# Countertop electric spice grinder

**Who and why**
Spice shops, small restaurants and keen home cooks want to grind whole dry spice, grain and herbs fresh, 100 g at a time. Coffee grinders hold too little and shop mills are too big. We need an upright, mains-powered electric spice grinder that works in closed batches.

**Volume and cost**
- 20,000 a year.
- Factory cost at most €40, tooling included.

**What it must do**
- Turn 100 g into fine powder within 2 minutes, including light spice of 0.35 kg per litre.
- Run for 4 minutes at a time.
- Survive a jam, and be reset by the user without tools.
- Keep powder out of the room and out of the motor.
- Open or close in one hand movement, with at most 3 N m if it is turned; never work loose in use.
- Clean with a brush and damp cloth. Any seal at the lid comes out for washing.
- If the motor has contacts that wear, the owner can change them from outside with a screwdriver.

**Limits**
- At most 350 mm high, 150 mm wide and deep, and 3.2 kg, all without the cord.
- Stays upright on a 10 degree slope, facing any way.
- People will carry it by any grip on top: 100 N upward.
- When closed, no opening to live or moving parts wider than 4 mm.
- The cord withstands a 60 N pull.

**Must fit**
- Earthed 230 V, 50 Hz household sockets for CEE 7/7 plugs.
- EN 60335-1 and EN 60335-2-14.

**Our shop**
We are a small-appliance maker with assembly lines, machining, presswork, welding, polishing and painting. Regular suppliers offer plastics and rubber moulding, castings, extrusions, spinning, springs, glass, plating, motors, electronics and catalogue parts.

---

## What 100 g asks for

At 0.35 kg per litre, 100 g fills 286 ml. The charge must circulate, so I keep it under half the cup, which then needs 0.57 litre. A cup of 107.6 mm bore with a 100.6 mm neck, 78.6 mm high, holds about 0.67 litre.

Two minutes to powder calls for hard impact. A 98 mm blade at 28,000 rpm has a tip speed of π × 0.098 × 467 = 144 m/s. I allow 650 W input, or 2.8 A at 230 V. At about 60% efficiency the shaft gives 650 × 0.6 / 2,930 = 0.13 N m; I size the drive for a 0.8 N m jam.

The other load cases are 100 N up on the handle, 3 N m on the lid and 60 N on the cord.

## Layout within 150 mm

| Choice | Taken | Alternative, and why it loses |
|---|---|---|
| Grinding | Two spinning blades | Burrs need a feed and a gap setting, and oily spice clogs them |
| Motor position | Under the cup, direct drive | Beside it, a 61 mm motor leaves 89 mm for the cup, which must then be 97 mm deep, with a belt at 28,000 rpm |
| Motor type | Series motor with brushes | Induction stays below 3,000 rpm: even a 150 mm blade reaches only 24 m/s. Brushless needs a controller, which the €40 aim rules out |
| Lid | Twist lock | A thread takes several turns; three clips take three movements |
| Feet | Three | Four put the tipping line 48 mm from the axis instead of 36, but rock on an uneven worktop |

## A rotor at 28,000 rpm

The 420 stainless shaft steps up to 14 mm, so each part presses on against its own shoulder. A 608 bearing at the top is held between a shoulder and a circlip. The 607 below slides in its seat over a wave washer, which preloads both with about 35 N.

The blades are 2 mm hardened 420. Treated as a plain bar, the lower one carries ρω²L²/2 = 79 MPa, or 128 MPa over the 9.9 mm of steel beside its hole. The upper one carries more: each raised tip, 3.2 g at 37 mm radius, pulls with 1.0 kN 4.2 mm above its arm and bends it to 1,000 × 4.2 / 10.7 = 393 MPa; direct pull adds 61. Over the 8 mm beside its hole that would double to about 910 MPa, still below the 1,300 MPa or so at which hardened 420 yields. Fatigue from starts and jams is to be tested. A ground 7.98 mm stem centres the blades and two flats drive them. The shaft turns clockwise from above, so drag tightens the left-hand nut.

## Keeping powder out of the motor

A 20 mm flange on the blade spacer turns 1 mm above the cup's floor and throws powder outward. Below it a PTFE lip rubs on a 12 mm track at 17.6 m/s; it is rated for 30. The cup's screws enter blind holes, and a sponge gasket fills the joint around them.

## A lid that closes in one twist

Four tabs inside the lid drop between four ramps on the cup's neck. A turn of 46 to 70 degrees, depending on where the tabs drop in, pulls the lid down onto a level land and a stop. The blades' swirl pushes the same way. The neck squeezes a sponge ring by 1.6 mm; I estimate 55 N on the seal and 2.5 N m to close. Welded 2 mm plates make this lock without a machined ring, which serves the cost aim.

The handle is 5 mm rod with legs 89 mm apart. Even without help from its legs, 100 N at the middle gives 100 × 89 / 4 / 12.3 = 181 MPa, below the 205 MPa yield of 304.

## Air, brushes and wiring

Air enters through 3 mm slots in the bottom cover and housing, passes commutator and coils, and leaves through a 3.5 mm gap under the end shield. A baffle 1 mm below the fan's blades stops air circling back.

Each brush lies under a screw cap. Its spring gives 0.095 × 21 = 2.0 N when new and 1.5 N after 5 mm of wear. The live guide ends 12 mm below the holder's rim.

A 4 A push-reset breaker answers jams, and a 130 °C protector on a coil answers long overloads. The leads that leave the motor meet in a terminal block in the base. On their way they pass the housing's floor and the base's opening, whose cast edges could wear through to live copper. A plastic edging between the two castings lines both with 0.8 mm walls and stands 1 mm past the metal at each end. It takes 70 of the housing's 740 mm² of air inlets.

The cord's bushing has a flexible sleeve that stands 33 mm out, five times the cord's 6.5 mm. Over a bare 3 mm collar the cord could kink and wear through.

## Pieces and processes at 20,000 a year

| Pieces | Material | Process | What it asks of the shape |
|---|---|---|---|
| Cup, lid | 304, 1.2 mm | Deep drawn, polished | Even wall, generous corners; cup neck rolled in at 45 degrees |
| Ramps, tabs | 304, 2 mm | Blanked, formed, laser welded | One curve, round corners |
| Seal guard | 304 | Rolled, butt welded | Plain hoop |
| Handle | 304 rod | Upset, bent, projection welded | One bend radius |
| Blades | 420 | Blanked, broached, upper one bent, hardened, ground | Bevels last |
| Shaft, spacer | 420 | Turned, shaft's flats milled, ground | Lead-ins at seats |
| Housing, end shield, base | A380 | Die cast, seats machined | Draft, 0.5 mm stock at most seats |
| Bottom cover | Galvanised steel | One press stroke | Slots wider than the sheet |
| Fan, baffle | PA6-GF30 V0 | Injection moulded | Thin, even walls |
| Cord clamp | PA6 V0 | Injection moulded | Drafted legs |
| Window edging | PA6 V0 | Injection moulded | Thin, even walls, rounded mouths |
| Brush guide | Brass | Turned, broached | Round pilot in the slot |
| Brush holder, cap | Phenolic | Moulded, then turned and threaded | Thick walls |
| Feet | NBR | Compression moulded | Parting at the top edge |
| Cup gasket | EPDM sponge | Die cut | Wide webs |

One housing casting provides tube, flare, floor and bearing hub; an extruded tube would need the last three added. Its stator seat, bearing seat and spigot bore are cut in one set-up, because the rotor runs with a 0.4 mm air gap.

I buy the wound motor parts, bearings, seals, brushes, switch, breaker, terminal block, capacitor, cord and fasteners.

## Order of assembly

1. The winder builds the armature on our shaft. Press on the fan and balance; add the end shield with its bearing, then the lower bearing.
2. Fit brush holders and stator to the housing, then wave washer, baffle and rotor. Screw down the end shield; insert brushes and caps.
3. Fit switch, bushing and breaker to the base and lay in the window edging. Draw the motor's leads through the edging, screw the base to the housing, wire it, and close it with cover and feet.
4. Press in the shaft seal; add gasket and cup, then spacer, blades and nut.
5. Turn on the finished lid. Test earth, insulation, current and vibration.

## Check against the brief

| Target | Verdict |
|---|---|
| 100 g of light spice | Met: 286 ml in 0.67 litre, 43% full |
| Powder in 2 minutes; 4 minute runs | To be tested |
| Jam and reset | To be tested; the breaker resets by hand |
| No powder in room or motor | To be tested |
| One movement, 3 N m, stays shut | One movement met (one twist of 70 degrees at most, and the lid lifts off); torque (2.5 N m estimated) and hold when dusty to be tested |
| Cleaning | Lid seal pulls out: met. Brushing out the fixed cup to be tested, above all under the spacer's flange |
| Contacts changed from outside | Met: two slotted caps |
| 350 × 150 × 150 mm | Met: 314 × 141 × 133 mm, with the cord's sleeve |
| 3.2 kg | Met: 2.8 kg |
| 10 degree slope | To be tested: estimated to tip at about 13 degrees in the worst direction |
| 100 N lift | Rod holds on paper; welds, lid sheet and lock to be tested |
| Openings of 4 mm | Met: 3.5 mm at most |
| 60 N cord pull | To be tested |
| Socket | Met: CEE 7/7 plug, 230 V |
| EN 60335 | Not met yet: opening the lid must cut and brake the motor, as below; the rest to be tested |
| €40 | Not costed: parts, labour and tooling have to be added up before release. Brushed motor, welded lock and single-casting housing serve it |

The weak spots are my own, and they stay open. No interlock stops the motor when the lid opens; the user must unplug first, and the standard may not accept that. This need is missed: before release, opening the lid must cut and brake the motor, and tests must show that the blades stop before fingers can reach them. Still to be worked out are a linkage from the lid's rim to a switch in the base, 190 mm lower, that lets no powder in, and a brake that stops the rotor while the lid is being turned and lifted. The model has neither. Only 2.0 mm of phenolic separates each live guide from its holder screw; a high-voltage test must prove it, or the screw's pocket must become shallower. The lower bearing has to slide in bare aluminium; if endurance runs wear that seat, it needs a steel sleeve. The base's three ports need three clampings.

design.py (build123d, millimetres) builds the pieces and their assembly, and ends with product, the parts list, where each made piece names the folder of its shop programs. Part 1 of 2:

FILE: design.py
"""Upright electric spice grinder: 100 g, 230 V, 650 W, 28,000 rpm."""
from math import cos, radians, sin, sqrt, tan

from build123d import *


M4_CLEAR, M3_CLEAR, TAP_DRILL = 4.5, 3.4, {3: 2.5, 4: 3.3}
DRAFT, BOSS_D, STOCK = 2, 8, 0.5  # die castings: draft, screw bosses, stock on machined faces
BREAK = 0.5  # chamfer at fits
UP = (Align.CENTER, Align.CENTER, Align.MIN)
DOWN = (Align.CENTER, Align.CENTER, Align.MAX)

# Feet, bottom cover and base
FOOT_D, FOOT_TIP_D, FOOT_H, FOOT_WEB = 20, 15, 10, 4.5
SLEEVE = (6, 4.3, 4)  # in each foot, so that the screw clamps and earths the cover through steel
FOOT_R, FOOT_ANGLE, FEET = 58, 60, 3
COVER_D, COVER_T = 126, 1
INLET_R, INLET_L, INLET_W, INLETS = 32, 22, 3, 18  # air slots in the cover
BASE_R, SKIRT_R, SKIRT_H, BASE_H, BASE_WALL = 66.5, 66, 22, 56, 3
CONE_TOP_R = SKIRT_R - (BASE_H - SKIRT_H)  # a cone of 45 degrees
SOCKET_H, SOCKET_PLAY, MOUNT_R = 5, 0.7, 22  # the housing's socket and its four screws
PORT_Z = 39
PORT_R = SKIRT_R - (PORT_Z - SKIRT_H)
# Ports in the cone: angle round the base, hole, flat seat, depth of the seat
SWITCH_PORT = (225, 20.25, 23.5, 1.2)  # hole of a 20 mm round rocker
KEY_D = 2.5  # notch for the rocker's key
CORD_PORT = (345, 10, 15, 0.6)
BREAKER_PORT = (105, 10.2, 17, 0.7)  # M10 bush
PORTS = (SWITCH_PORT, CORD_PORT, BREAKER_PORT)
PAD_H = 0.8  # flat behind the breaker
# Bosses under the cone: angle, radius, height of the face
CLAMP_AT, EARTH_AT, BLOCK_AT, CAPACITOR_AT = (32, 42, 24), (70, 42, 28), (295, 27, 28), (165, 42, 28)
CORD_D, CORD_GRIP, CLAMP_PITCH, CLAMP_W, CLAMP_T = 6.5, 5, 17, 8, 3  # clamp
CORD_SLEEVE_L = 33  # five times the cord, so that it doesn't kink where it leaves the base

# Motor housing
TUBE_R, FLARE_R, HOUSING_H, FLARE_Z0, FLARE_Z1 = 30.5, 42, 127, 107, 121
BRUSH_Z, BRUSH_BOSS_D, BRUSH_BOSS_R, BRUSH_BOSS_EDGE = 22, 23, 35, 1.2
VENT_X, VENT_W, VENT_H = (13.5, 20), 3, 23  # the same at the back, as is the brush boss
FLOOR_T, FLOOR_BOSS_H, HUB_D, HUB_H, POCKET_Z = 3, 9, 26, 11.5, 3.5
WINDOW_Y, WINDOW_L, WINDOW_W = 19, 16, 7  # for air and leads
EDGING_T, EDGING_WALL, EDGING_PLAY, EDGING_REACH = 1, 0.8, 0.15, 4  # the plate is never over 1, so that the housing sits on the base; the sleeves stand 1 past both castings
EDGING_POCKET = (WINDOW_L + 6, 2 * WINDOW_Y + WINDOW_W + 6)  # in the top of the base's deck
GRUB_R, GRUB_L, GRUB_BOSS_D, GRUB_BOSS_H = 27, 12, 6, 12  # set screw under each brush holder
LEDGE_R, SEAT_H = 27, 40  # under and round the stator
THROAT, MOUTH = (28.4, 108.5), (39, 121.5)  # radius and height at each end of the flare's inside
LUG_SCREW_R, SPIGOT_D, SPIGOT_H, SPIGOT_PLAY = 36, 64, 2, 0.04

# Motor
STATOR_D, STATOR_Z, STACK, STATOR_SCREW_R = 56, 47, 45, 23.5
ROTOR_D, AIR_GAP, YOKE_R, SHOE_R, POLE_W, END_TURNS = 32.2, 0.4, 23, 19, 18, 10
COMMUTATOR_D, COMMUTATOR_H = 22, 15
UPPER_BEARING, LOWER_BEARING = (8, 12.5, 22, 7), (7, 10.8, 19, 6)  # 608 and 607: bore, inner ring, outside, width
WAVE_H = 1.5  # working height of the wave spring: 35 N on the bearings
FAN_R, FAN_H, FAN_DISH, FAN_DISH_R, FAN_HUB_D, FAN_T, FAN_BLADES = 28.5, 10.5, 4.5, 16.5, 16, 2, 11
BAFFLE_T, BAFFLE_EYE, BAFFLE_GAP, BAFFLE_RIM, POST_W = 1.5, 37, 1, 5, 5  # the baffle shrouds the fan from below
PROTECTOR = (14, 6, 3.5)  # thermal cut-out on the hot end of a field coil

# Brush gear: lengths are radii from the motor's axis
HOLDER_D, HOLDER_RIM_D, HOLDER_R0, HOLDER_R1 = 18, 19, 19, 40
HOLDER_SEAT_R, HOLDER_PLAY, DOG_D, DOG_DEPTH = 25, 0.03, 2, 1  # the set screw's dog point keys the holder, slot upright
CAP_D, CAP_T, CAP_SLOT_ANGLE = 15, 3, 15
BRUSH_W, BRUSH_H, BRUSH_L, BRUSH_PLAY = 5, 8, 12, 0.15
GUIDE_D, GUIDE_PILOT, GUIDE_R0, GUIDE_R1 = 12, 6, 13, 28  # live brass ends 12 under the rim: 13 of creepage
GROOVE_D, GROOVE_W, CLIP_R, ANCHOR_R = 11.2, 2, 16, 25  # grooves for the lead's clip and for the holder's grip
CAP_THREAD, CAP_PITCH, CAP_NECK_D, CAP_THREAD_R = 11, 1, 9.4, (30.2, 34.3)  # four turns bear 3 kN, a screwdriver gives 0.4 kN
PLATE_D, PLATE_T, SHUNT_D = 9.6, 0.5, 1
SPRING_D, SPRING_WIRE, SPRING_FREE = 4.5, 0.3, 26  # 2 N new, 1.5 N after 5 of wear, when it still lifts the plate 4.5 out of the open holder
BRUSH_END = COMMUTATOR_D / 2 + BRUSH_L
SPRING_L = GUIDE_R1 - BRUSH_END
HOLDER_THREAD_R = (GUIDE_R1 + 1.5 * CAP_PITCH, HOLDER_R1 - CAP_T - 0.3)

# End shield and seals
SHIELD_R, SHIELD_H, FLANGE_Z, FLANGE_T, DECK_R, DECK_Z, LUG_W = 42.5, 12, 3.5, 4, 33, 10.6, 12
SHIELD_WALL, SHIELD_HUB_D, SHIELD_HUB_Z, SHIELD_HOLE, BEARING_Z, LUG_SEAT_Z = 3, 29, -3.2, 18, -0.5, 5.5
CIRCLIP_D, CIRCLIP_T, CIRCLIP_GROOVE = 23, 1, 1.1  # groove for a DIN 472 ring in a 22 bore
ORING_Z, ORING_CORD, ORING_GROOVE_D, ORING_GROOVE_W = 3, 1.5, 24.4, 2  # it keeps the 608 from creeping when its seat is hot
CUP_SCREW_R, GASKET_T, GASKET_BORE, GASKET_HOLE = 23.5, 2, 29.5, 9  # sponge, squeezed 30% by 150 N
CUP_PAD_Z, CUP_TAP, CUP_DRILL = 1.2, 7.9, 9  # blind, so that no powder reaches the motor
SHAFT_SEAL_D, SHAFT_SEAL_H, SHAFT_SEAL_FIT = 22, 4, 0.04  # seat of a 12 x 22 x 4 lip seal, which rubs at 18 m/s

# Cup, lid and handle
CUP_D, CUP_H, CUP_CORNER, LID_H, LID_CORNER, SEAM = 110, 56, 9, 30, 8, 0.3
WALL, NECK_D, STEP_BEND, CUP_HOLE, RIM_ROUND = 1.2, 103, 1.5, 14, 0.4  # the step to the neck slopes at 45 degrees
# Twist lock: four tabs welded in the lid run clockwise under four ramps welded on the neck, onto a level land and against a stop
LID_TABS, LOCK_T, RAMP_CORNER, LID_TAB_CORNER = 4, 2, 1, 1.5  # 0.3 of play a side leaves a hook of 1.7
LOCK_Z, LAND_Z, ENTRY_Z, RAMP_TOP = 3, 9, 12, 19  # above the lid's rim
LID_TAB_ARC, STOP_ARC, LAND_ARC, SLOPE_ARC = 12, 8, 14, 32  # degrees
SEAL_Z, SEAL_SQUEEZE, SEAL_GRIP = 21, 1.6, 0.4  # a quarter of the sponge: 55 N, so that the lid closes with 2.5 N m
GUARD_D, GUARD_H = 99, 12  # a lip that reaches down into the neck and shields the seal
HANDLE_D, HANDLE_W, HANDLE_H, HANDLE_BEND = 5, 89, 25, 15
HANDLE_FOOT_D, HANDLE_FOOT_H = 8, 1.2  # upset ends, which spread the pull into the sheet
NECK_H = SEAL_Z + SEAL_SQUEEZE
TAB_TIP_R = CUP_D / 2 - WALL - LOCK_T
RAMP_ARC = STOP_ARC + LAND_ARC + SLOPE_ARC
RAMP_ANGLE = (RAMP_ARC - LID_TAB_ARC) / 2 - STOP_ARC  # from a tab at its stop to the middle of its ramp
LID_TURN = 360 / LID_TABS - STOP_ARC - LID_TAB_ARC  # to the back of the next ramp
GUARD_TOP = LID_H - LID_CORNER + sqrt((LID_CORNER - WALL) ** 2 - (LID_CORNER - (CUP_D - GUARD_D) / 2) ** 2)  # where it meets the lid's corner

# Blades and shaft
BLADE_T, BLADE_W, BLADE_R, BLADE_CORNER, BLADE_LIFT = 2, 16, 49, 2, 4
EDGE_FROM, EDGE_LAND, EDGE_ANGLE = 14, 0.4, 30
ARM_L, TIP_L, TIP_ANGLE, TIP_BEND = 28, 14, 30, 4
# Each seat is larger than those before it and ends at a shoulder; the rotor's first critical speed is about 40,000 rpm
SHAFT_D, CORE_SEAT, CORE_LEAD, COMMUTATOR_SEAT, FAN_SEAT = 14, 12, 11.7, 10, 11
UPPER_ABUTMENT, LOWER_ABUTMENT, LEAD_IN = 10, 9, 2
BLADE_BORE, FLATS, NUT_THREAD, STUD_L = 8, 6, 6, 8  # the stud's thread is left-handed
BLADE_PLAY, FLATS_PLAY = 0.02, 0.06  # the ground stem centres the blades within 0.6 g mm; the flats only drive
STEM_D = BLADE_BORE - BLADE_PLAY
JOURNAL_FIT, UPPER_FIT, LOWER_PLAY = 0.005, 0.01, 0.01  # journals k5; upper seat M7; lower seat H7
KNURL_FIT, FAN_FIT = 0.04, 0.1
SPACER_D, SLINGER_D, SLINGER_T = 12, 20, 3
SPACER_FOOT, SPACER_LEAD = 10.5, 2.5  # a 608 with seals takes an abutment of 10 to 10.5

# Hidden sizes of bought parts
M4_WASHER, BLADE_WASHER, LOCK_WASHER = (9, 4.3, 0.8), (14, 6.4, 1.5), (7, 4.3, 0.5)  # outside, bore, thickness when tight
SWITCH_DEPTH, ROCKER_Z, ROCK, BREAKER_DEPTH, TAB_Y, TAB_L = 15, 1.5, 20, 24, 5, 8
BLOCK_FLOOR, BLOCK_H, WAYS, WAY_PITCH, WAY_Z, TERMINAL_X, RING_T = 5, 11, 4, 12.5, 4.5, 6, 0.8
CAPACITOR, EAR_L, EAR_T = (12, 18, 8), 5, 2.5
ARMATURE_SLOTS, COMMUTATOR_BARS = 12, 24

# Heights above the floor
Z_HOUSING = FOOT_H + BASE_H - SOCKET_H
Z_SHIELD = Z_HOUSING + HOUSING_H
Z_CUP = Z_SHIELD + SHIELD_H
Z_LID = Z_CUP + CUP_H
Z_BRUSH, Z_STATOR = Z_HOUSING + BRUSH_Z, Z_HOUSING + STATOR_Z
Z_SHAFT = Z_HOUSING + POCKET_Z + WAVE_H
Z_BEARING = Z_SHIELD + BEARING_Z
Z_COMMUTATOR = Z_BRUSH - COMMUTATOR_H / 2
Z_FAN = Z_SHIELD - FAN_DISH - FAN_H
Z_BAFFLE = Z_FAN - BAFFLE_GAP - BAFFLE_T
Z_SPACER = Z_BEARING + UPPER_BEARING[3]
Z_BLADE = Z_CUP + WALL + BLADE_LIFT
SPACER_H = Z_BLADE - Z_SPACER
SHOULDER, FLATS_Z = Z_BEARING - Z_SHAFT, Z_BLADE - Z_SHAFT - 0.5
COMMUTATOR_STOP, CORE_START, FAN_STOP = (z - Z_SHAFT for z in (Z_COMMUTATOR + COMMUTATOR_H, Z_STATOR, Z_FAN))
STUD_Z = FLATS_Z + 2 * BLADE_T
SHAFT_L = STUD_Z + STUD_L
DECK_UNDER = BASE_H - SOCKET_H - BASE_WALL

# Hole patterns
FOOT_PLACES = PolarLocations(FOOT_R, FEET, FOOT_ANGLE).locations
MOUNT_PLACES = PolarLocations(MOUNT_R, 4, 45).locations
STATOR_PLACES = PolarLocations(STATOR_SCREW_R, 2).locations
GRUB_PLACES = PolarLocations(GRUB_R, 2, -90).locations
LUG_PLACES = PolarLocations(LUG_SCREW_R, 4, 45).locations
CUP_PLACES = PolarLocations(CUP_SCREW_R, 4).locations
TERMINALS = GridLocations(2 * TERMINAL_X, WAY_PITCH, 2, WAYS).locations
BLOCK_HOLES = GridLocations(0, 2 * WAY_PITCH, 1, 2).locations
BRUSH_FACES = [Rot(0, 0, side) * Pos(0, -BRUSH_BOSS_R, BRUSH_Z) * Rot(90, 0, 0) for side in (0, 180)]
CLAMP_PLACE, EARTH_PLACE, BLOCK_PLACE, CAPACITOR_PLACE = (Rot(0, 0, a) * Pos(r, 0, z) * Rot(180, 0, 0) for a, r, z in (CLAMP_AT, EARTH_AT, BLOCK_AT, CAPACITOR_AT))
CLAMP_PLACES = [CLAMP_PLACE * Pos(side * CLAMP_PITCH / 2, 0) for side in (-1, 1)]
M3_BOSSES = [*CLAMP_PLACES, *(BLOCK_PLACE * hole for hole in BLOCK_HOLES), CAPACITOR_PLACE]
# Tapped holes: places (z out of the face), thread, tapped depth, drilled depth
BASE_TAPS = [([p * Pos(0, 0, COVER_T) * Rot(180, 0, 0) for p in FOOT_PLACES], 4, 8, 10), ([EARTH_PLACE], 4, 8, 10), (M3_BOSSES, 3, 8, 10)]
LUG_TAP, LUG_DRILL = 7.5, 9


def on_cone(port):
    """The flat seat of a port: z out of the cone, x down its slope."""
    return Rot(0, 0, port[0]) * Pos(PORT_R, 0, PORT_Z) * Rot(0, 45, 0) * Pos(0, 0, -port[3])


def section(points, corners=()):
    """Half section (radius, height) for a revolve; corners: (index of a point, fillet radius)."""
    with BuildSketch(Plane.XZ) as sketch:
        with BuildLine():
            Polyline(*points, close=True)
        make_face()
        for index, radius in corners:
            fillet(sketch.vertices().sort_by_distance((*points[index], 0))[0], radius)
    return sketch.sketch


def turned(points, corners=()):
    profile = section(points, corners)
    with BuildPart() as body:
        revolve(profile, Axis.Z)
    return body.part


def ring(outside, bore, height):
    with BuildPart() as body:
        Cylinder(outside / 2, height, align=UP)
        Hole(bore / 2)
    return body.part


def creases(part, inside=True):
    """Sharp inside corners. The outside corners of a room are the inside corners of its casting."""
    normals = {}
    for face in part.faces():
        for edge in face.edges():
            normals.setdefault(edge, []).append(face.normal_at(edge @ 0.5))
    steps = {edge: pair[0] - pair[-1] for edge, pair in normals.items()}
    return ShapeList(edge for edge, step in steps.items() if step.length > 0.3 and part.is_inside(edge @ 0.5 + 0.05 * step) == inside)


def tapped(thread, tap_depth, drill_depth):
    """The room of a blind tapped hole, down from z = 0."""
    core = TAP_DRILL[thread] / 2
    return turned([(0, 0), (thread / 2, 0), (thread / 2, -tap_depth), (core, -tap_depth), (core, -drill_depth), (0, -drill_depth - 0.6 * core)])


# ---------------------------------------------------------------- base

def make_foot():
    recess = FOOT_H - FOOT_WEB
    return turned([(5, 0), (FOOT_TIP_D / 2, 0), (FOOT_D / 2, FOOT_H), (SLEEVE[0] / 2, FOOT_H), (SLEEVE[0] / 2, recess), (4.75, recess)], [(1, 1)])


def make_bottom_cover():
    with BuildPart() as cover:
        with BuildSketch():
            Circle(COVER_D / 2)
            with Locations(*FOOT_PLACES):
                Circle(M4_CLEAR / 2, mode=Mode.SUBTRACT)
            with PolarLocations(INLET_R, INLETS):
                SlotOverall(INLET_L, INLET_W, mode=Mode.SUBTRACT)
        extrude(amount=COVER_T)
    return cover.part


def base_room():
    """The hollow under the base, with its bosses."""
    inset = BASE_WALL * 2 ** 0.5
    knee = SKIRT_R - BASE_WALL - 0.3
    with BuildPart() as room:
        add(turned([(0, 0), (BASE_R - BASE_WALL, 0), (knee, SKIRT_R + SKIRT_H - inset - knee), (SKIRT_R + SKIRT_H - inset - DECK_UNDER, DECK_UNDER), (0, DECK_UNDER)], [(2, 2), (3, 2)]))
        with BuildSketch(Plane.XY.offset(COVER_T)):
            with PolarLocations(FOOT_R + BOSS_D / 2, FEET, FOOT_ANGLE):
                SlotCenterToCenter(BOSS_D, BOSS_D)
        extrude(amount=BASE_H, taper=-1, mode=Mode.SUBTRACT)
        for place, d in ((EARTH_PLACE, BOSS_D), *((p, 6.5) for p in M3_BOSSES)):
            with BuildSketch(place):
                Circle(d / 2)
            extrude(amount=-BASE_H, taper=-1, mode=Mode.SUBTRACT)
        with BuildSketch(CLAMP_PLACE):  # saddle for the cord
            Rectangle(CLAMP_PITCH, 2.5)
        extrude(amount=-BASE_H, taper=-1, mode=Mode.SUBTRACT)
        with Locations(on_cone(BREAKER_PORT) * Pos(0, 0, BREAKER_PORT[3] - BASE_WALL - PAD_H)):
            Cone(8, 11, 2, align=UP, mode=Mode.SUBTRACT)
        fillet(creases(room.part, False).filter_by_position(Axis.Z, 2, BASE_H), 0.8)
    return room.part


def base_casting():
    socket = TUBE_R + SOCKET_PLAY / 2
    with BuildPart() as base:
        add(turned([(0, 0), (BASE_R, 0), (SKIRT_R, SKIRT_H), (CONE_TOP_R, BASE_H), (socket + 0.25, BASE_H), (socket, BASE_H - SOCKET_H), (0, BASE_H - SOCKET_H)], [(2, 1.5), (5, 0.7)]))
        add(base_room(), mode=Mode.SUBTRACT)
        with BuildSketch(Plane.XY.offset(DECK_UNDER)):  # for air, leads and the housing's screws
            RectangleRounded(WINDOW_L + 2, 2 * WINDOW_Y + WINDOW_W + 2, 5)
            with Locations(*MOUNT_PLACES):
                Circle(M4_CLEAR / 2)
        extrude(amount=BASE_WALL, taper=-DRAFT, mode=Mode.SUBTRACT)
        with BuildSketch(Plane.XY.offset(BASE_H - SOCKET_H - EDGING_T)):  # seat of the window edging
            RectangleRounded(*EDGING_POCKET, 6)
        extrude(amount=EDGING_T, taper=-DRAFT, mode=Mode.SUBTRACT)
    return base.part


def make_base():
    with BuildPart() as base:
        add(base_casting())
        for port in PORTS:
            with Locations(on_cone(port)):
                Cylinder(port[2] / 2, BASE_WALL, align=UP, mode=Mode.SUBTRACT)
                Cylinder(port[1] / 2, 2 * BASE_WALL, align=DOWN, mode=Mode.SUBTRACT)
        with Locations(on_cone(SWITCH_PORT) * Pos(0, SWITCH_PORT[1] / 2)):
            Cylinder(KEY_D / 2, 2 * BASE_WALL, align=DOWN, mode=Mode.SUBTRACT)
        for places, *sizes in BASE_TAPS:
            add([place * tapped(*sizes) for place in places], mode=Mode.SUBTRACT)
    return base.part


def make_cord_clamp():
    """A bar on two legs; the cord is squeezed between the bar and the base's saddle."""
    with BuildPart() as clamp:
        with BuildSketch(Plane.XY.offset(CORD_GRIP)):
            SlotCenterToCenter(CLAMP_PITCH, CLAMP_W)
        extrude(amount=CLAMP_T, taper=1)
        with Locations((0, 0, CORD_GRIP)):
            with GridLocations(CLAMP_PITCH, 0, 2, 1):
                Cone(3.3, 3.5, CORD_GRIP, align=DOWN)
                Hole(M3_CLEAR / 2)
        fillet(creases(clamp.part), 0.4)
    return clamp.part


def make_window_edging():
    """A plate held between housing and base, with a sleeve for the leads through each window; the housing's underside lies on z = 0."""
    with BuildPart() as edging:
        with BuildSketch(Plane.XY.offset(-EDGING_T)):
            RectangleRounded(EDGING_POCKET[0] - 0.8, EDGING_POCKET[1] - 0.8, 6)
        extrude(amount=EDGING_T)
        for inset, mode in ((EDGING_PLAY, Mode.ADD), (EDGING_PLAY + EDGING_WALL, Mode.SUBTRACT)):
            with BuildSketch(Plane.XY.offset(-EDGING_REACH)):
                with GridLocations(0, 2 * WINDOW_Y, 1, 2):
                    SlotOverall(WINDOW_L - 2 * inset, WINDOW_W - 2 * inset)
            extrude(amount=2 * EDGING_REACH, mode=mode)
        levels = edging.edges().group_by(Axis.Z)
        fillet([*levels[0], *levels[-1]], 0.3)
    return edging.part

# ---------------------------------------------------------------- motor

def housing_room():
    """The inside of the housing as cast."""
    seat, top = STATOR_D / 2, HOUSING_H + STOCK
    with BuildPart() as room:
        add(turned([(0, FLOOR_T), (LEDGE_R - 0.7, FLOOR_T), (LEDGE_R, STATOR_Z), (seat - 0.25, STATOR_Z + SEAT_H), (seat + 0.1, STATOR_Z + SEAT_H + 1),
                    THROAT, MOUTH, (MOUTH[0] + 0.3, top), (0, top)], [(1, 1), (6, 2)]))
        with BuildSketch(Plane.XY.offset(top)):
            with PolarLocations(LUG_SCREW_R + 4, 4, 45):
                SlotCenterToCenter(8, 2 * (LUG_SCREW_R - SPIGOT_D / 2 + STOCK))
        extrude(amount=FLARE_Z0 - top, taper=-1, mode=Mode.SUBTRACT)
        for places, d, height in ((MOUNT_PLACES + STATOR_PLACES, BOSS_D, FLOOR_BOSS_H), (GRUB_PLACES, GRUB_BOSS_D, GRUB_BOSS_H)):
            with BuildSketch(Plane.XY.offset(height)):
                with Locations(*places), Locations((4, 0)):
                    SlotCenterToCenter(8, d)
            extrude(amount=-height, taper=-DRAFT, mode=Mode.SUBTRACT)
        pocket = LOWER_BEARING[2] / 2 - STOCK
        add(turned([(7, 0), (HUB_D / 2 + 2, 0), (HUB_D / 2 + 2, FLOOR_T), (HUB_D / 2 + 0.3, FLOOR_T), (HUB_D / 2, HUB_H), (pocket + 1.5, HUB_H),
                    (pocket + 0.1, HUB_H - 1.8), (pocket - 0.2, POCKET_Z + STOCK), (7.25, POCKET_Z + STOCK)], [(3, 1), (7, 0.6)]), mode=Mode.SUBTRACT)  # hub, with a lead-in for the bearing
        Cone(7, 7.25, POCKET_Z + STOCK, align=UP)
        with Locations(*MOUNT_PLACES, *STATOR_PLACES):
            Cone(1.25, 1.55, FLOOR_BOSS_H, align=UP)
        with BuildSketch():
            with GridLocations(0, 2 * WINDOW_Y, 1, 2):
                SlotOverall(WINDOW_L, WINDOW_W)
        extrude(amount=FLOOR_T, taper=-DRAFT)
        fillet(creases(room.part, False).filter_by_position(Axis.Z, FLOOR_T - 0.1, GRUB_BOSS_H + 0.5), 0.6)
    return room.part


def housing_casting():
    top = HOUSING_H + STOCK
    with BuildPart() as housing:
        add(turned([(0, 0), (TUBE_R - 0.8, 0), (TUBE_R, 0.8), (TUBE_R, FLARE_Z0), (FLARE_R, FLARE_Z1), (FLARE_R, top), (0, top)], [(3, 2), (4, 1)]))
        for face in map(Plane, BRUSH_FACES):
            with BuildSketch(face):
                Circle(BRUSH_BOSS_D / 2)
            extrude(amount=-9, taper=-1.5)
            fillet(housing.faces(Select.LAST).sort_by(Axis(face.origin, face.z_dir))[-1].edges(), BRUSH_BOSS_EDGE)
            with BuildSketch(face):
                Circle(HOLDER_D / 2 - 0.3)
            extrude(amount=-12, taper=DRAFT, mode=Mode.SUBTRACT)
            with BuildSketch(face.offset(TUBE_R - BRUSH_BOSS_R - 2)):
                with Locations(*[(way * x, 0) for x in VENT_X for way in (-1, 1)]):
                    SlotOverall(VENT_H, VENT_W, rotation=90)
            extrude(amount=-15, taper=1.2, mode=Mode.SUBTRACT)
        add(housing_room(), mode=Mode.SUBTRACT)
    return housing.part

def make_housing():
    with BuildPart() as housing:
        add(housing_casting())
        split(bisect_by=Plane.XY.offset(HOUSING_H), keep=Keep.BOTTOM)
        spigot, depth = SPIGOT_D / 2, HOUSING_H - SPIGOT_H - 0.5
        add(turned([(0, depth), (spigot, depth), (spigot, HOUSING_H - BREAK), (spigot + BREAK, HOUSING_H), (0, HOUSING_H)]), mode=Mode.SUBTRACT)
        with Locations((0, 0, STATOR_Z)):
            Cylinder(STATOR_D / 2, STACK, align=UP, mode=Mode.SUBTRACT)
        with Locations((0, 0, POCKET_Z)):  # seat of the 607 bearing, H7: the ring slides in it
            Cylinder((LOWER_BEARING[2] + LOWER_PLAY) / 2, HUB_H, align=UP, mode=Mode.SUBTRACT)
        with Locations((0, 0, BRUSH_Z)):
            Cylinder(HOLDER_D / 2, 2 * FLARE_R, rotation=(90, 0, 0), mode=Mode.SUBTRACT)
        with Locations(*MOUNT_PLACES, *STATOR_PLACES):
            Cylinder(2, FLOOR_BOSS_H, align=UP, mode=Mode.SUBTRACT)
        with Locations(*GRUB_PLACES):
            Cylinder(1.5, BRUSH_Z, align=UP, mode=Mode.SUBTRACT)
        add([place * Pos(0, 0, HOUSING_H) * tapped(4, LUG_TAP, LUG_DRILL) for place in LUG_PLACES], mode=Mode.SUBTRACT)
    return housing.part


def shield_casting():
    rim, inside, top, flange = SHIELD_R + STOCK, DECK_R - SHIELD_WALL, SHIELD_H + STOCK, FLANGE_Z + FLANGE_T
    hub, seat, shoulder = SHIELD_HUB_D / 2, UPPER_BEARING[2] / 2 - STOCK, BEARING_Z + UPPER_BEARING[3] - STOCK
    under, hole, spigot = DECK_Z - SHIELD_WALL, SHIELD_HOLE / 2, SPIGOT_D / 2 + STOCK
    seal, floor = SHAFT_SEAL_D / 2 - STOCK, SHIELD_H - SHAFT_SEAL_H + STOCK
    with BuildPart() as shield:
        with BuildSketch(Plane.XY.offset(FLANGE_Z)) as lugs:
            with PolarLocations(LUG_SCREW_R + 2, 4, 45):
                Rectangle(16, LUG_W)
        extrude(lugs.sketch, amount=DECK_Z - FLANGE_Z, taper=DRAFT)
        extrude(lugs.sketch, amount=-FLANGE_Z - SPIGOT_H, taper=DRAFT)
        add(turned([(inside + 0.5, -SPIGOT_H), (spigot, -SPIGOT_H), (spigot + 0.1, -STOCK), (rim - 0.15, -STOCK), (rim, FLANGE_Z), (rim - 0.15, flange),
                    (rim - 0.25, DECK_Z), (inside + 0.5, DECK_Z), (inside + 0.2, FLANGE_Z)]), mode=Mode.INTERSECT)
        add(turned([(rim, FLANGE_Z), (rim - 0.15, flange), (DECK_R + 0.1, flange), (DECK_R, DECK_Z), (hub, DECK_Z), (hub - 0.1, top), (seal + 0.1, top),
                    (seal - 0.1, floor), (hole + 0.1, floor), (hole, shoulder), (seat - 0.2, shoulder), (seat + 0.2, SHIELD_HUB_Z), (hub - 0.6, SHIELD_HUB_Z),
                    (hub - 0.3, under), (inside, under), (inside + 0.2, FLANGE_Z)], [(2, 0.8), (4, 0.6), (7, 0.6), (10, 0.6), (13, 1), (14, 1)]))
        pad = turned([(0, CUP_PAD_Z), (BOSS_D / 2, CUP_PAD_Z), (BOSS_D / 2 + 0.25, DECK_Z - 1), (BOSS_D / 2, top), (0, top)])
        bolt_hole = turned([(0, -SPIGOT_H), (M4_CLEAR / 2, -SPIGOT_H), (M4_CLEAR / 2 + 0.3, LUG_SEAT_Z), (3.75, LUG_SEAT_Z), (4, DECK_Z), (0, DECK_Z)])
        add([place * pad for place in CUP_PLACES])
        fillet(shield.edges(Select.NEW), 0.6)
        add([place * bolt_hole for place in LUG_PLACES], mode=Mode.SUBTRACT)
    return shield.part


def make_end_shield():
    spigot, seat, seal = (SPIGOT_D - SPIGOT_PLAY) / 2, (UPPER_BEARING[2] - UPPER_FIT) / 2, (SHAFT_SEAL_D - SHAFT_SEAL_FIT) / 2
    groove, shoulder, floor = BEARING_Z - CIRCLIP_GROOVE, BEARING_Z + UPPER_BEARING[3], SHIELD_H - SHAFT_SEAL_H
    with BuildPart() as shield:
        add(shield_casting())
        add(turned([(0, SHIELD_HUB_Z), (spigot, SHIELD_HUB_Z), (spigot, 0), (SHIELD_R, 0), (SHIELD_R, SHIELD_H), (0, SHIELD_H)]), mode=Mode.INTERSECT)
        add(turned([(0, SHIELD_HUB_Z), (seat + BREAK, SHIELD_HUB_Z), (seat, SHIELD_HUB_Z + BREAK), (seat, groove), (CIRCLIP_D / 2, groove), (CIRCLIP_D / 2, BEARING_Z),
                    (seat, BEARING_Z), (seat, shoulder), (0, shoulder)]), mode=Mode.SUBTRACT)  # seat of the 608 bearing
        with Locations((0, 0, ORING_Z)):
            Cylinder(ORING_GROOVE_D / 2, ORING_GROOVE_W, mode=Mode.SUBTRACT)
        add(turned([(0, floor), (seal, floor), (seal, SHIELD_H - BREAK), (seal + BREAK, SHIELD_H), (0, SHIELD_H)]), mode=Mode.SUBTRACT)
        add([place * Pos(0, 0, SHIELD_H) * tapped(4, CUP_TAP, CUP_DRILL) for place in CUP_PLACES], mode=Mode.SUBTRACT)
    return shield.part


def make_shaft():
    lower, upper, journal = LOWER_BEARING[0] + JOURNAL_FIT, UPPER_BEARING[0] + JOURNAL_FIT, SHOULDER + UPPER_BEARING[3]
    steps = [  # diameter, height
        (lower - 2 * BREAK, 0), (lower, BREAK), (lower, LOWER_BEARING[3]),
        (LOWER_ABUTMENT, LOWER_BEARING[3]), (COMMUTATOR_SEAT, LOWER_BEARING[3] + LEAD_IN), (COMMUTATOR_SEAT, COMMUTATOR_STOP),
        (CORE_LEAD, COMMUTATOR_STOP), (CORE_LEAD, CORE_START - LEAD_IN), (CORE_SEAT, CORE_START), (CORE_SEAT, CORE_START + STACK),
        (SHAFT_D, CORE_START + STACK), (SHAFT_D, FAN_STOP),
        (FAN_SEAT, FAN_STOP), (FAN_SEAT, SHOULDER - LEAD_IN), (UPPER_ABUTMENT, SHOULDER),
        (upper, SHOULDER), (upper, journal), (STEM_D, journal), (STEM_D, STUD_Z),
        (NUT_THREAD, STUD_Z), (NUT_THREAD, SHAFT_L - 0.7), (NUT_THREAD - 1.4, SHAFT_L)]
    with BuildPart() as shaft:
        add(turned([(0, 0), *((d / 2, z) for d, z in steps), (0, SHAFT_L)]))
        with Locations((0, 0, FLATS_Z)), GridLocations(0, FLATS + 2, 1, 2):
            Box(SHAFT_D, 2, STUD_Z - FLATS_Z, align=UP, mode=Mode.SUBTRACT)
    return shaft.part


def make_fan():
    bore, hub, top = (FAN_SEAT - FAN_FIT) / 2, FAN_HUB_D / 2, FAN_H + FAN_DISH
    back = [(FAN_R, top), (FAN_DISH_R + FAN_DISH, top), (FAN_DISH_R, FAN_H)]
    front = [(FAN_DISH_R + 0.8, FAN_H - FAN_T), (FAN_DISH_R + FAN_DISH + 0.8, top - FAN_T), (FAN_R, top - FAN_T)]
    with BuildPart() as fan:
        with BuildSketch():
            with PolarLocations(FAN_R - 7.5, FAN_BLADES):
                Rectangle(14, 1.1)
        extrude(amount=top, taper=-0.6)
        add(turned([(0, FAN_H - FAN_T), *front, (FAN_R, top), (0, top)]), mode=Mode.SUBTRACT)
        add(turned([(bore, 0), (hub - 0.2, 0), (hub, FAN_H - FAN_T), *front, *back, (bore, FAN_H)], [(2, 1)]))
        fillet([edge for edge in creases(fan.part) if edge.length > 1.5], 0.5)
    return fan.part


def flare_r(z):
    """The inside radius of the housing's flare, z above the baffle's underside."""
    return THROAT[0] + (Z_BAFFLE - Z_HOUSING + z - THROAT[1]) * (MOUTH[0] - THROAT[0]) / (MOUTH[1] - THROAT[1])


def baffle_notches():
    """They key the baffle on the housing's four bosses."""
    with BuildPart() as notches:
        with BuildSketch(Plane.XY.offset(BAFFLE_T)), PolarLocations(LUG_SCREW_R, 4, 45):
            Rectangle(20, 10)
        extrude(amount=BAFFLE_RIM, taper=-1)
    return notches.part


def make_fan_baffle():
    """A dish that lies in the flare; the end shield holds it down by four posts"""
    rim, wall = flare_r(BAFFLE_RIM - 1), 1.3 * BAFFLE_T
    with BuildPart() as baffle:
        add(turned([(BAFFLE_EYE / 2, 0), (flare_r(0), 0), (rim, BAFFLE_RIM - 1), (rim, BAFFLE_RIM), (rim - wall, BAFFLE_RIM), (rim - wall - 0.05, BAFFLE_RIM - 1),
                    (flare_r(BAFFLE_T) - wall, BAFFLE_T), (BAFFLE_EYE / 2, BAFFLE_T)]))
        add(baffle_notches(), mode=Mode.SUBTRACT)
        with BuildSketch(Plane.XY.offset(BAFFLE_RIM)), PolarLocations(rim - wall / 2 - 0.05, 4):
            Rectangle(wall - 0.2, POST_W)
        extrude(amount=Z_SHIELD + FLANGE_Z - Z_BAFFLE - BAFFLE_RIM, taper=0.6)
    return baffle.part


def make_brush_guide():
    with BuildPart() as guide:
        with Locations((0, 0, GUIDE_R0)):
            Cylinder(GUIDE_D / 2, GUIDE_R1 - GUIDE_R0, align=UP)
        chamfer(guide.edges().sort_by(Axis.Z)[0], BREAK)
        with BuildSketch():
            Rectangle(BRUSH_W + BRUSH_PLAY, BRUSH_H + BRUSH_PLAY)
            Circle(GUIDE_PILOT / 2)
        extrude(amount=GUIDE_R1, mode=Mode.SUBTRACT)
        add([Pos(0, 0, r - GROOVE_W / 2) * ring(HOLDER_D, GROOVE_D, GROOVE_W) for r in (CLIP_R, ANCHOR_R)], mode=Mode.SUBTRACT)
    return guide.part


DOG_PLACE = Pos(0, DOG_DEPTH - (HOLDER_D - HOLDER_PLAY) / 2, GRUB_R) * Rot(90, 0, 0)  # floor of the holder's pocket


def make_brush_holder():
    seat, rim, recess = (HOLDER_D - HOLDER_PLAY) / 2, HOLDER_RIM_D / 2, CAP_D / 2 + 0.2
    thread, core, (start, end) = CAP_THREAD / 2, (CAP_THREAD - CAP_PITCH) / 2, HOLDER_THREAD_R
    with BuildPart() as holder:
        add(turned([(GUIDE_D / 2, HOLDER_R0), (seat - 0.8, HOLDER_R0), (seat, HOLDER_SEAT_R), (seat, BRUSH_BOSS_R), (rim, BRUSH_BOSS_R), (rim - 0.1, HOLDER_R1), (recess + 0.1, HOLDER_R1),
                    (recess, end), (thread, end), (thread, start), (core, start), (core, GUIDE_R1), (GUIDE_D / 2, GUIDE_R1)], [(5, 0.6)]))
        add(Pos(0, 0, ANCHOR_R - GROOVE_W / 2) * ring(GUIDE_D, GROOVE_D, GROOVE_W))
        with Locations(DOG_PLACE):
            Cylinder(DOG_D / 2 + 0.05, DOG_DEPTH, align=UP, mode=Mode.SUBTRACT)
    return holder.part


def make_brush_cap():
    neck, thread, nose, under = CAP_NECK_D / 2, CAP_THREAD / 2, GUIDE_R1 + PLATE_T, HOLDER_R1 - CAP_T
    start, end = CAP_THREAD_R
    with BuildPart() as cap:
        add(turned([(0, nose + 1), (2, nose + 1), (2.5, nose), (neck, nose), (neck, start - 0.8), (thread, start), (thread, end), (neck, end), (neck, under), (CAP_D / 2, under), (CAP_D / 2 - 0.05, HOLDER_R1),
                    (4.2, HOLDER_R1), (3.8, HOLDER_R1 - 0.4), (0, HOLDER_R1 - 0.4)], [(10, 0.4)]))  # the hollow nose clears the shunt's solder
        with BuildSketch(Plane.XY.offset(HOLDER_R1)):
            Rectangle(6.5, 1.3)
        extrude(amount=-1.8, taper=2, mode=Mode.SUBTRACT)
    return cap.part


# ---------------------------------------------------------------- grinding chamber

def make_cup_gasket():
    with BuildPart() as gasket:
        add(ring(2 * DECK_R, GASKET_BORE, GASKET_T))
        with Locations(*CUP_PLACES):
            Hole(GASKET_HOLE / 2)
    return gasket.part


def make_cup():
    """The neck is rolled in; its bend widens the seam under the lid to a fine groove"""
    outside, neck, top = CUP_D / 2, NECK_D / 2, CUP_H + NECK_H
    foot, inset = CUP_H - SEAM - WALL, WALL * tan(radians(45 / 2))
    head = foot + outside - neck
    with BuildPart() as cup:
        add(turned([(CUP_HOLE / 2, 0), (outside, 0), (outside, foot), (neck, head), (neck, top), (neck - WALL, top), (neck - WALL, head - inset), (outside - WALL, foot - inset),
                    (outside - WALL, WALL), (CUP_HOLE / 2, WALL)],
                   [(1, CUP_CORNER), (2, STEP_BEND + WALL), (3, STEP_BEND), (4, 0.5), (5, 0.5), (6, STEP_BEND + WALL), (7, STEP_BEND), (8, CUP_CORNER - WALL)]))
        with Locations(*CUP_PLACES):
            Hole(M4_CLEAR / 2)
    return cup.part


def curved_plate(r, top, arc):
    """Sheet of the lock, formed to the inside radius r; its middle lies on x."""
    profile = Rot(0, 0, -arc / 2) * section([(r, LOCK_Z), (r + LOCK_T, LOCK_Z), (r + LOCK_T, top), (r, top)])
    with BuildPart() as plate:
        revolve(profile, Axis.Z, arc)
    return plate.part


def make_cup_ramp():
    """Stop, land and slope along its lower edge; its face guides the lid's skirt."""
    half = (NECK_D + LOCK_T) / 2 * sin(radians(SLOPE_ARC / 2))
    with BuildPart() as ramp:
        add(curved_plate(NECK_D / 2, RAMP_TOP, RAMP_ARC))
        add(curved_plate(NECK_D / 2, LAND_Z, RAMP_ARC), rotation=(0, 0, STOP_ARC), mode=Mode.SUBTRACT)
        with BuildSketch(Plane.YZ.rotated((0, 0, (RAMP_ARC - SLOPE_ARC) / 2))):
            Polygon((-half, LAND_Z), (3 * half, LAND_Z), (3 * half, 2 * ENTRY_Z - LAND_Z), align=None)
        extrude(amount=CUP_D, mode=Mode.SUBTRACT)
        fillet(ramp.edges().filter_by(lambda edge: edge.length < 1.2 * LOCK_T), RAMP_CORNER)
    return ramp.part


def make_lid():
    outside, inside = CUP_D / 2, CUP_D / 2 - WALL
    return turned([(0, LID_H), (outside, LID_H), (outside, 0), (inside, 0), (inside, LID_H - WALL), (0, LID_H - WALL)],
                  [(1, LID_CORNER), (2, RIM_ROUND), (3, RIM_ROUND), (4, LID_CORNER - WALL)])


def make_lid_tab():
    with BuildPart() as tab:
        add(curved_plate(TAB_TIP_R, LAND_Z, LID_TAB_ARC))
        fillet(tab.edges().group_by(SortBy.LENGTH)[0], LID_TAB_CORNER)
    return tab.part


def make_seal_guard():
    return ring(GUARD_D, GUARD_D - 2 * WALL, GUARD_H)


def make_handle():
    with BuildPart() as handle:
        with BuildLine(Plane.XZ):
            FilletPolyline((-HANDLE_W / 2, 0), (-HANDLE_W / 2, HANDLE_H), (HANDLE_W / 2, HANDLE_H), (HANDLE_W / 2, 0), radius=HANDLE_BEND)
        with BuildSketch(Pos(-HANDLE_W / 2, 0)):
            Circle(HANDLE_D / 2)
        sweep()
        with GridLocations(HANDLE_W, 0, 2, 1):
            Cylinder(HANDLE_FOOT_D / 2, HANDLE_FOOT_H, align=UP)
    return handle.part


def make_blade_spacer():
    """The track of the shaft seal, with a lead-in for its lip, and a flange that throws the powder off."""
    bore, neck = BLADE_BORE / 2, SPACER_H - SLINGER_T
    return turned([(bore, 0), (SPACER_FOOT / 2, 0), (SPACER_D / 2, SPACER_LEAD), (SPACER_D / 2, neck), (SLINGER_D / 2, neck), (SLINGER_D / 2, SPACER_H), (bore, SPACER_H)], [(3, 0.5)])


def drive_hole(angle):
    """Double-D for the shaft's flats."""
    with BuildSketch() as hole:
        Circle(BLADE_BORE / 2)
        Rectangle(SHAFT_D, FLATS + FLATS_PLAY, rotation=angle, mode=Mode.INTERSECT)
    return hole.sketch


def bevel(length):
    """What the wheel takes off a leading edge, from x = 0 outward."""
    rise = BLADE_T - EDGE_LAND
    with BuildPart() as wedge:
        with BuildSketch(Plane.YZ):
            Polygon((-BLADE_W / 2, EDGE_LAND), (rise / tan(radians(EDGE_ANGLE)) - BLADE_W / 2, BLADE_T), (-BLADE_W / 2, BLADE_T), align=None)
        extrude(amount=length)
    return wedge.part


def make_lower_blade():
    with BuildPart() as blade:
        with BuildSketch():
            RectangleRounded(2 * BLADE_R, BLADE_W, BLADE_CORNER)
            add(drive_hole(0), mode=Mode.SUBTRACT)
        extrude(amount=BLADE_T)
        with PolarLocations(EDGE_FROM, 2):
            add(bevel(BLADE_R), mode=Mode.SUBTRACT)
    return blade.part

# Underside of a raised tip, where its bend ends
TIP_PLACE = Pos(ARM_L, 0, BLADE_T + TIP_BEND) * Rot(0, -TIP_ANGLE, 0) * Pos(0, 0, -BLADE_T - TIP_BEND)


def make_upper_blade():
    with BuildPart() as tip:
        with BuildSketch() as outline:
            Rectangle(TIP_L, BLADE_W, align=(Align.MIN, Align.CENTER))
            fillet(outline.vertices().group_by(Axis.X)[-1], BLADE_CORNER)
        extrude(amount=BLADE_T)
        add(bevel(TIP_L), mode=Mode.SUBTRACT)
    with BuildPart() as blade:
        Box(2 * ARM_L, BLADE_W, BLADE_T, align=UP)
        knee = revolve(blade.faces().sort_by(Axis.X)[-1], Axis((ARM_L, 0, BLADE_T + TIP_BEND), (0, -1, 0)), TIP_ANGLE, mode=Mode.PRIVATE)
        with PolarLocations(0, 2):
            add([knee, TIP_PLACE * tip.part])
        extrude(drive_hole(90), amount=BLADE_T, mode=Mode.SUBTRACT)
    return blade.part


# ---------------------------------------------------------------- bought parts

def make_stator_core():
    bore = ROTOR_D / 2 + AIR_GAP
    with BuildPart() as core:
        with BuildSketch():
            Circle(SHOE_R)
            with GridLocations(2 * SHOE_R, 0, 2, 1):  # leaves two pole shoes of 120 degrees
                Rectangle(SHOE_R, bore, mode=Mode.SUBTRACT)
            Rectangle(POLE_W, 2 * YOKE_R + 1)
            Circle(bore, mode=Mode.SUBTRACT)
            add(ring(STATOR_D - 0.03, 2 * YOKE_R, 1).faces().sort_by(Axis.Z)[0])
            with Locations(*STATOR_PLACES):
                Circle(4.2)
                Circle(M4_CLEAR / 2, mode=Mode.SUBTRACT)
        extrude(amount=STACK, dir=(0, 0, 1))
    return core.part


def make_field_coil():
    with BuildPart() as coil:
        with BuildSketch(Plane.XZ.offset(8)), Locations((0, STACK / 2)):
            RectangleRounded(POLE_W + 2 * END_TURNS, STACK + 2 * END_TURNS, END_TURNS)
            Rectangle(POLE_W, STACK, mode=Mode.SUBTRACT)
        extrude(amount=YOKE_R)
        add(Pos(0, 0, -STACK) * ring(2 * YOKE_R, 2 * SHOE_R, 3 * STACK), mode=Mode.INTERSECT)
    return coil.part


def armature_slots():
    with BuildSketch() as slots:
        with PolarLocations(12, ARMATURE_SLOTS):
            Trapezoid(4.6, 5.5, 78, rotation=90)
    return slots.sketch


def make_armature_core():
    with BuildPart() as core:
        with BuildSketch():
            Circle(ROTOR_D / 2)
            Circle((CORE_SEAT - KNURL_FIT) / 2, mode=Mode.SUBTRACT)
            add(armature_slots(), mode=Mode.SUBTRACT)
            with PolarLocations(ROTOR_D / 2, ARMATURE_SLOTS):
                Rectangle(4, 1.6, mode=Mode.SUBTRACT)
        extrude(amount=STACK)
    return core.part


def make_armature_winding():
    bore, outside, risers = SHAFT_D / 2 + 1, ROTOR_D / 2 - 0.8, BRUSH_Z + COMMUTATOR_H / 2 - STATOR_Z
    with BuildPart() as winding:
        extrude(armature_slots(), amount=STACK)
        add(turned([(bore, STACK), (outside, STACK), (outside, STACK + END_TURNS), (bore, STACK + END_TURNS)], [(2, 7)]))
        add(turned([(bore, 0), (outside, 0), (outside, -END_TURNS), (COMMUTATOR_D / 2 - 1, risers), (bore, risers)], [(2, 7)]))
    return winding.part

def make_commutator():
    with BuildPart() as commutator:
        add(ring(COMMUTATOR_D, COMMUTATOR_SEAT - KNURL_FIT, COMMUTATOR_H))
        with PolarLocations(COMMUTATOR_D / 2, COMMUTATOR_BARS, 180 / COMMUTATOR_BARS):
            Box(1.6, 0.4, COMMUTATOR_H, align=UP, mode=Mode.SUBTRACT)
    return commutator.part


def make_brush():
    with BuildPart() as brush:
        Box(BRUSH_W, BRUSH_H, BRUSH_END, align=UP)
        chamfer(brush.edges().filter_by(Axis.Z), 0.4)
        Cylinder(COMMUTATOR_D / 2, BRUSH_H, rotation=(90, 0, 0), mode=Mode.SUBTRACT)
    return brush.part


def make_brush_plate():
    return ring(PLATE_D, SHUNT_D, PLATE_T)


def make_brush_spring():
    return ring(SPRING_D, SPRING_D - 2 * SPRING_WIRE, SPRING_L)


def make_circlip():
    with BuildPart() as clip:
        with BuildSketch():
            Circle(CIRCLIP_D / 2)
            with Locations((0.4, 0)):
                Circle(9.4, mode=Mode.SUBTRACT)
            with PolarLocations(9.3, 2, -25, 100):
                Circle(2)
                Circle(1, mode=Mode.SUBTRACT)
            with Locations((CIRCLIP_D / 2, 0)):
                Rectangle(8, 4.6, mode=Mode.SUBTRACT)
        extrude(amount=CIRCLIP_T)
    return clip.part


def make_shaft_seal():
    """Case and lip. The lip turns up toward the powder, and is drawn 0.1 into the spacer that it presses on."""
    track, rim, top = SPACER_D / 2 - 0.1, SHAFT_SEAL_D / 2, SHAFT_SEAL_H
    lip = turned([(track, 1.4), (rim - 1, 1.4), (rim - 1, 1.9), (track + 0.5, 1.9), (track + 0.5, top - 0.3), (track, top - 0.3)], [(0, 1.2), (3, 0.7)])
    case = turned([(track + 1.4, 0), (rim, 0), (rim, top), (track + 1.4, top)], [(1, 0.4)])
    return case - lip, lip


def make_bearing_rings(bore, inner, outside, width):
    """The row of balls is drawn as one bead on the inner ring"""
    balls = Pos(0, 0, width / 2) * Torus((bore + outside) / 4, (outside - bore) / 7)
    with BuildPart() as outer:
        add(ring(outside, inner + 0.4, width))
        chamfer(outer.edges().filter_by(GeomType.CIRCLE).group_by(SortBy.RADIUS)[-1], 0.3)
        with Locations((0, 0, width / 2)):
            Torus((bore + outside) / 4, (outside - bore) / 7 + 0.04, mode=Mode.SUBTRACT)
    return ring(inner, bore, width) + balls, outer.part


def make_wave_washer():
    """Three waves, 2.5 high when free; drawn 0.2 higher than their gap"""
    rise = (WAVE_H + 0.2 - 0.25) / 2
    rims = [Edge.make_spline([(r * cos(radians(a)), r * sin(radians(a)), rise * (1 + cos(radians(3 * a)))) for a in range(0, 360, 15)], periodic=True) for r in (7.2, 9.2)]
    return Solid.extrude(Face.make_surface_from_curves(*rims), (0, 0, 0.25))


def make_screw(d, length, head_d, head_h, crown, socket=0):
    """Pan head with a cross recess, or with a hexagon socket."""
    with BuildPart() as screw:
        add(turned([(0, -length), (d / 2 - 0.4, -length), (d / 2, 0.4 - length), (d / 2, 0), (head_d / 2, 0), (head_d / 2, head_h), (0, head_h)], [(5, crown)]))
        with BuildSketch(Plane.XY.offset(head_h)):
            if socket:
                RegularPolygon(socket / 2, 6, major_radius=False)
            else:
                Rectangle(d, d / 4)
                Rectangle(d / 4, d)
        extrude(amount=-0.6 * head_h, mode=Mode.SUBTRACT)
    return screw.part


def make_nut(thread, flats, height, dome=0):
    with BuildPart() as nut:
        with BuildSketch():
            RegularPolygon(flats / 2, 6, major_radius=False)
        extrude(amount=height)
        if dome:
            add(turned([(0, height), (4.75, height), (4.75, dome), (0, dome)], [(2, 4.7)]))
        Cylinder(thread / 2, 0.6 * dome or height, align=UP, mode=Mode.SUBTRACT)
    return nut.part


def make_lid_seal():
    """It fills the channel between guard and lid, and is drawn at its free width: the channel grips it, and it pulls out for washing."""
    inside, top = CUP_D / 2 - WALL, LID_H - WALL
    with BuildPart() as seal:
        add(turned([(0, SEAL_Z), (inside, SEAL_Z), (inside, top), (0, top)], [(2, LID_CORNER - WALL)]))
        Hole(GUARD_D / 2 - SEAL_GRIP)
    return seal.part


def make_holder_screw():
    with BuildPart() as screw:
        add(turned([(0, 0), (1.5, 0), (1.5, 1.75 - GRUB_L), (DOG_D / 2, 1.75 - GRUB_L), (DOG_D / 2, -GRUB_L), (0, -GRUB_L)]))
        with BuildSketch():
            RegularPolygon(0.75, 6, major_radius=False)
        extrude(amount=-2, mode=Mode.SUBTRACT)
    return screw.part


def make_brush_terminal():
    """An open ring of spring strip, 0.3 smaller than the groove that it grips, with a tab for the lead."""
    bore, width = GROOVE_D / 2 - 0.15, GROOVE_W - 0.2
    with BuildPart() as clip:
        with BuildSketch():
            Circle(bore + 0.5)
            with Locations((0, bore + 1.5)):
                Rectangle(0.8, 3)
            with Locations((0, -bore)):
                Rectangle(bore, bore, mode=Mode.SUBTRACT)
            Circle(bore, mode=Mode.SUBTRACT)
        extrude(amount=width / 2, both=True)
    return clip.part


def make_switch_body():
    panel = BASE_WALL - SWITCH_PORT[3] + 0.1
    with BuildPart() as body:
        add(turned([(0, -SWITCH_DEPTH), (9.9, -SWITCH_DEPTH), (9.9, 0), (11.5, 0), (11.5, 3), (8.7, 3), (8.7, -6), (0, -6)], [(4, 1.4)]))
        with Locations((0, 10)):  # key
            Box(1.6, 1.4, 6, align=DOWN)
        with BuildSketch(Plane.XZ):  # snap wings
            Polygon((9.5, -panel), (9.5, -8), (10.6, -panel), align=None)
            mirror(about=Plane.YZ)
        extrude(amount=2, both=True)
        with Locations((0, 0, -SWITCH_DEPTH)), GridLocations(0, 2 * TAB_Y, 1, 2):
            Box(4.8, 0.8, TAB_L, align=DOWN)
    return body.part


def make_switch_rocker():
    with BuildPart() as rocker:
        with BuildSketch(Plane.YZ):
            Polygon((-9, -3), (9, -3), (9, 4.8), (0, 3.3), (-9, 4.8), align=None)
        extrude(amount=9, both=True)
        Sphere(8.5, mode=Mode.INTERSECT)
    return rocker.part


def make_breaker():
    """Its shoulder lies on z = 0."""
    with BuildPart() as breaker:
        add(turned([(0, -2), (7, -2), (7, 0), (5, 0), (5, 9), (3, 9), (3, 12), (0, 12)]))
        with Locations((0, 0, -2)):
            Box(14, 20, BREAKER_DEPTH - 2, align=DOWN)
        with Locations((0, 0, -BREAKER_DEPTH)), GridLocations(0, 2 * TAB_Y, 1, 2):
            Box(6.3, 0.8, TAB_L, align=DOWN)
    return breaker.part


def make_terminal_block():
    with BuildPart() as block:
        Box(20, (WAYS - 1) * WAY_PITCH, BLOCK_FLOOR, align=UP)
        with GridLocations(0, WAY_PITCH, 1, WAYS):
            Box(20, 5.5, BLOCK_H, align=UP)
        with Locations(*BLOCK_HOLES):
            Hole(M3_CLEAR / 2)
        with Locations(*TERMINALS), Locations((0, 0, WAY_Z)):
            Cylinder(1.5, 8, rotation=(0, 90, 0), mode=Mode.SUBTRACT)
        with Locations(*TERMINALS), Locations((0, 0, WAY_Z - 0.8)):
            Cylinder(1.5, BLOCK_H, align=UP, mode=Mode.SUBTRACT)
    return block.part


def make_capacitor():
    """A potted box; the hole of its fixing ear lies on the origin."""
    with BuildPart() as capacitor:
        Box(2 * EAR_L, 8, EAR_T, align=UP)
        Hole(M3_CLEAR / 2)
        with Locations((-EAR_L, 0)):
            Box(*CAPACITOR, align=(Align.MAX, Align.CENTER, Align.MIN))
    return capacitor.part


def make_earth_lug():
    with BuildPart() as lug:
        add(ring(8, 4.3, RING_T))
        with Locations((6, 0)):
            Box(6, 3, RING_T, align=UP)
        with Locations((10, 0, 1.5)):
            Cylinder(1.8, 6, rotation=(0, 90, 0))
    return lug.part


def make_cord_bushing():
    neck, panel = CORD_PORT[1] / 2, BASE_WALL - CORD_PORT[3] + 0.2
    return turned([(CORD_D / 2, CORD_SLEEVE_L), (4.25, CORD_SLEEVE_L), (5, 3), (7, 3), (7, 0), (neck, 0), (neck, -panel), (neck + 0.8, -panel), (neck - 0.5, -panel - 3), (CORD_D / 2, -panel - 3)], [(3, 1.5)])


def make_plug():
    """CEE 7/7: pins of 4.8 at 19 centres. The cord enters at z = 0. Earth contacts left out"""
    with BuildPart() as plug:
        add(turned([(0, 0), (5, 0), (7, 16), (18, 32), (18, 50), (0, 50)], [(2, 8), (3, 6)]))
        with Locations((0, 0, 50)), GridLocations(0, 19, 1, 2):
            Cylinder(2.4, 19, align=UP)
    return plug.part


if __name__ == "__main__":
    def at(z, turn=0):
        return Location((0, 0, z), (0, 0, turn))

    def spot(place, x=0, y=0, z=0):
        return [round(v, 2) for v in (place * Pos(x, y, z)).position]

    def way(place, x=0, y=0, z=1):
        return [round(v, 3) for v in (place * Pos(x, y, z)).position - place.position]

    base, flip = at(FOOT_H), Rot(180, 0, 0)
    switch, bushing, breaker = (base * on_cone(port) for port in PORTS)
    breaker_back = breaker * Pos(0, 0, BREAKER_PORT[3] - BASE_WALL - PAD_H)
    clamp, earth, block, capacitor = base * CLAMP_PLACE, base * EARTH_PLACE * Rot(0, 0, 180), base * BLOCK_PLACE, base * CAPACITOR_PLACE
    plug = Location((25, 112, 18), (0, -90, 0))
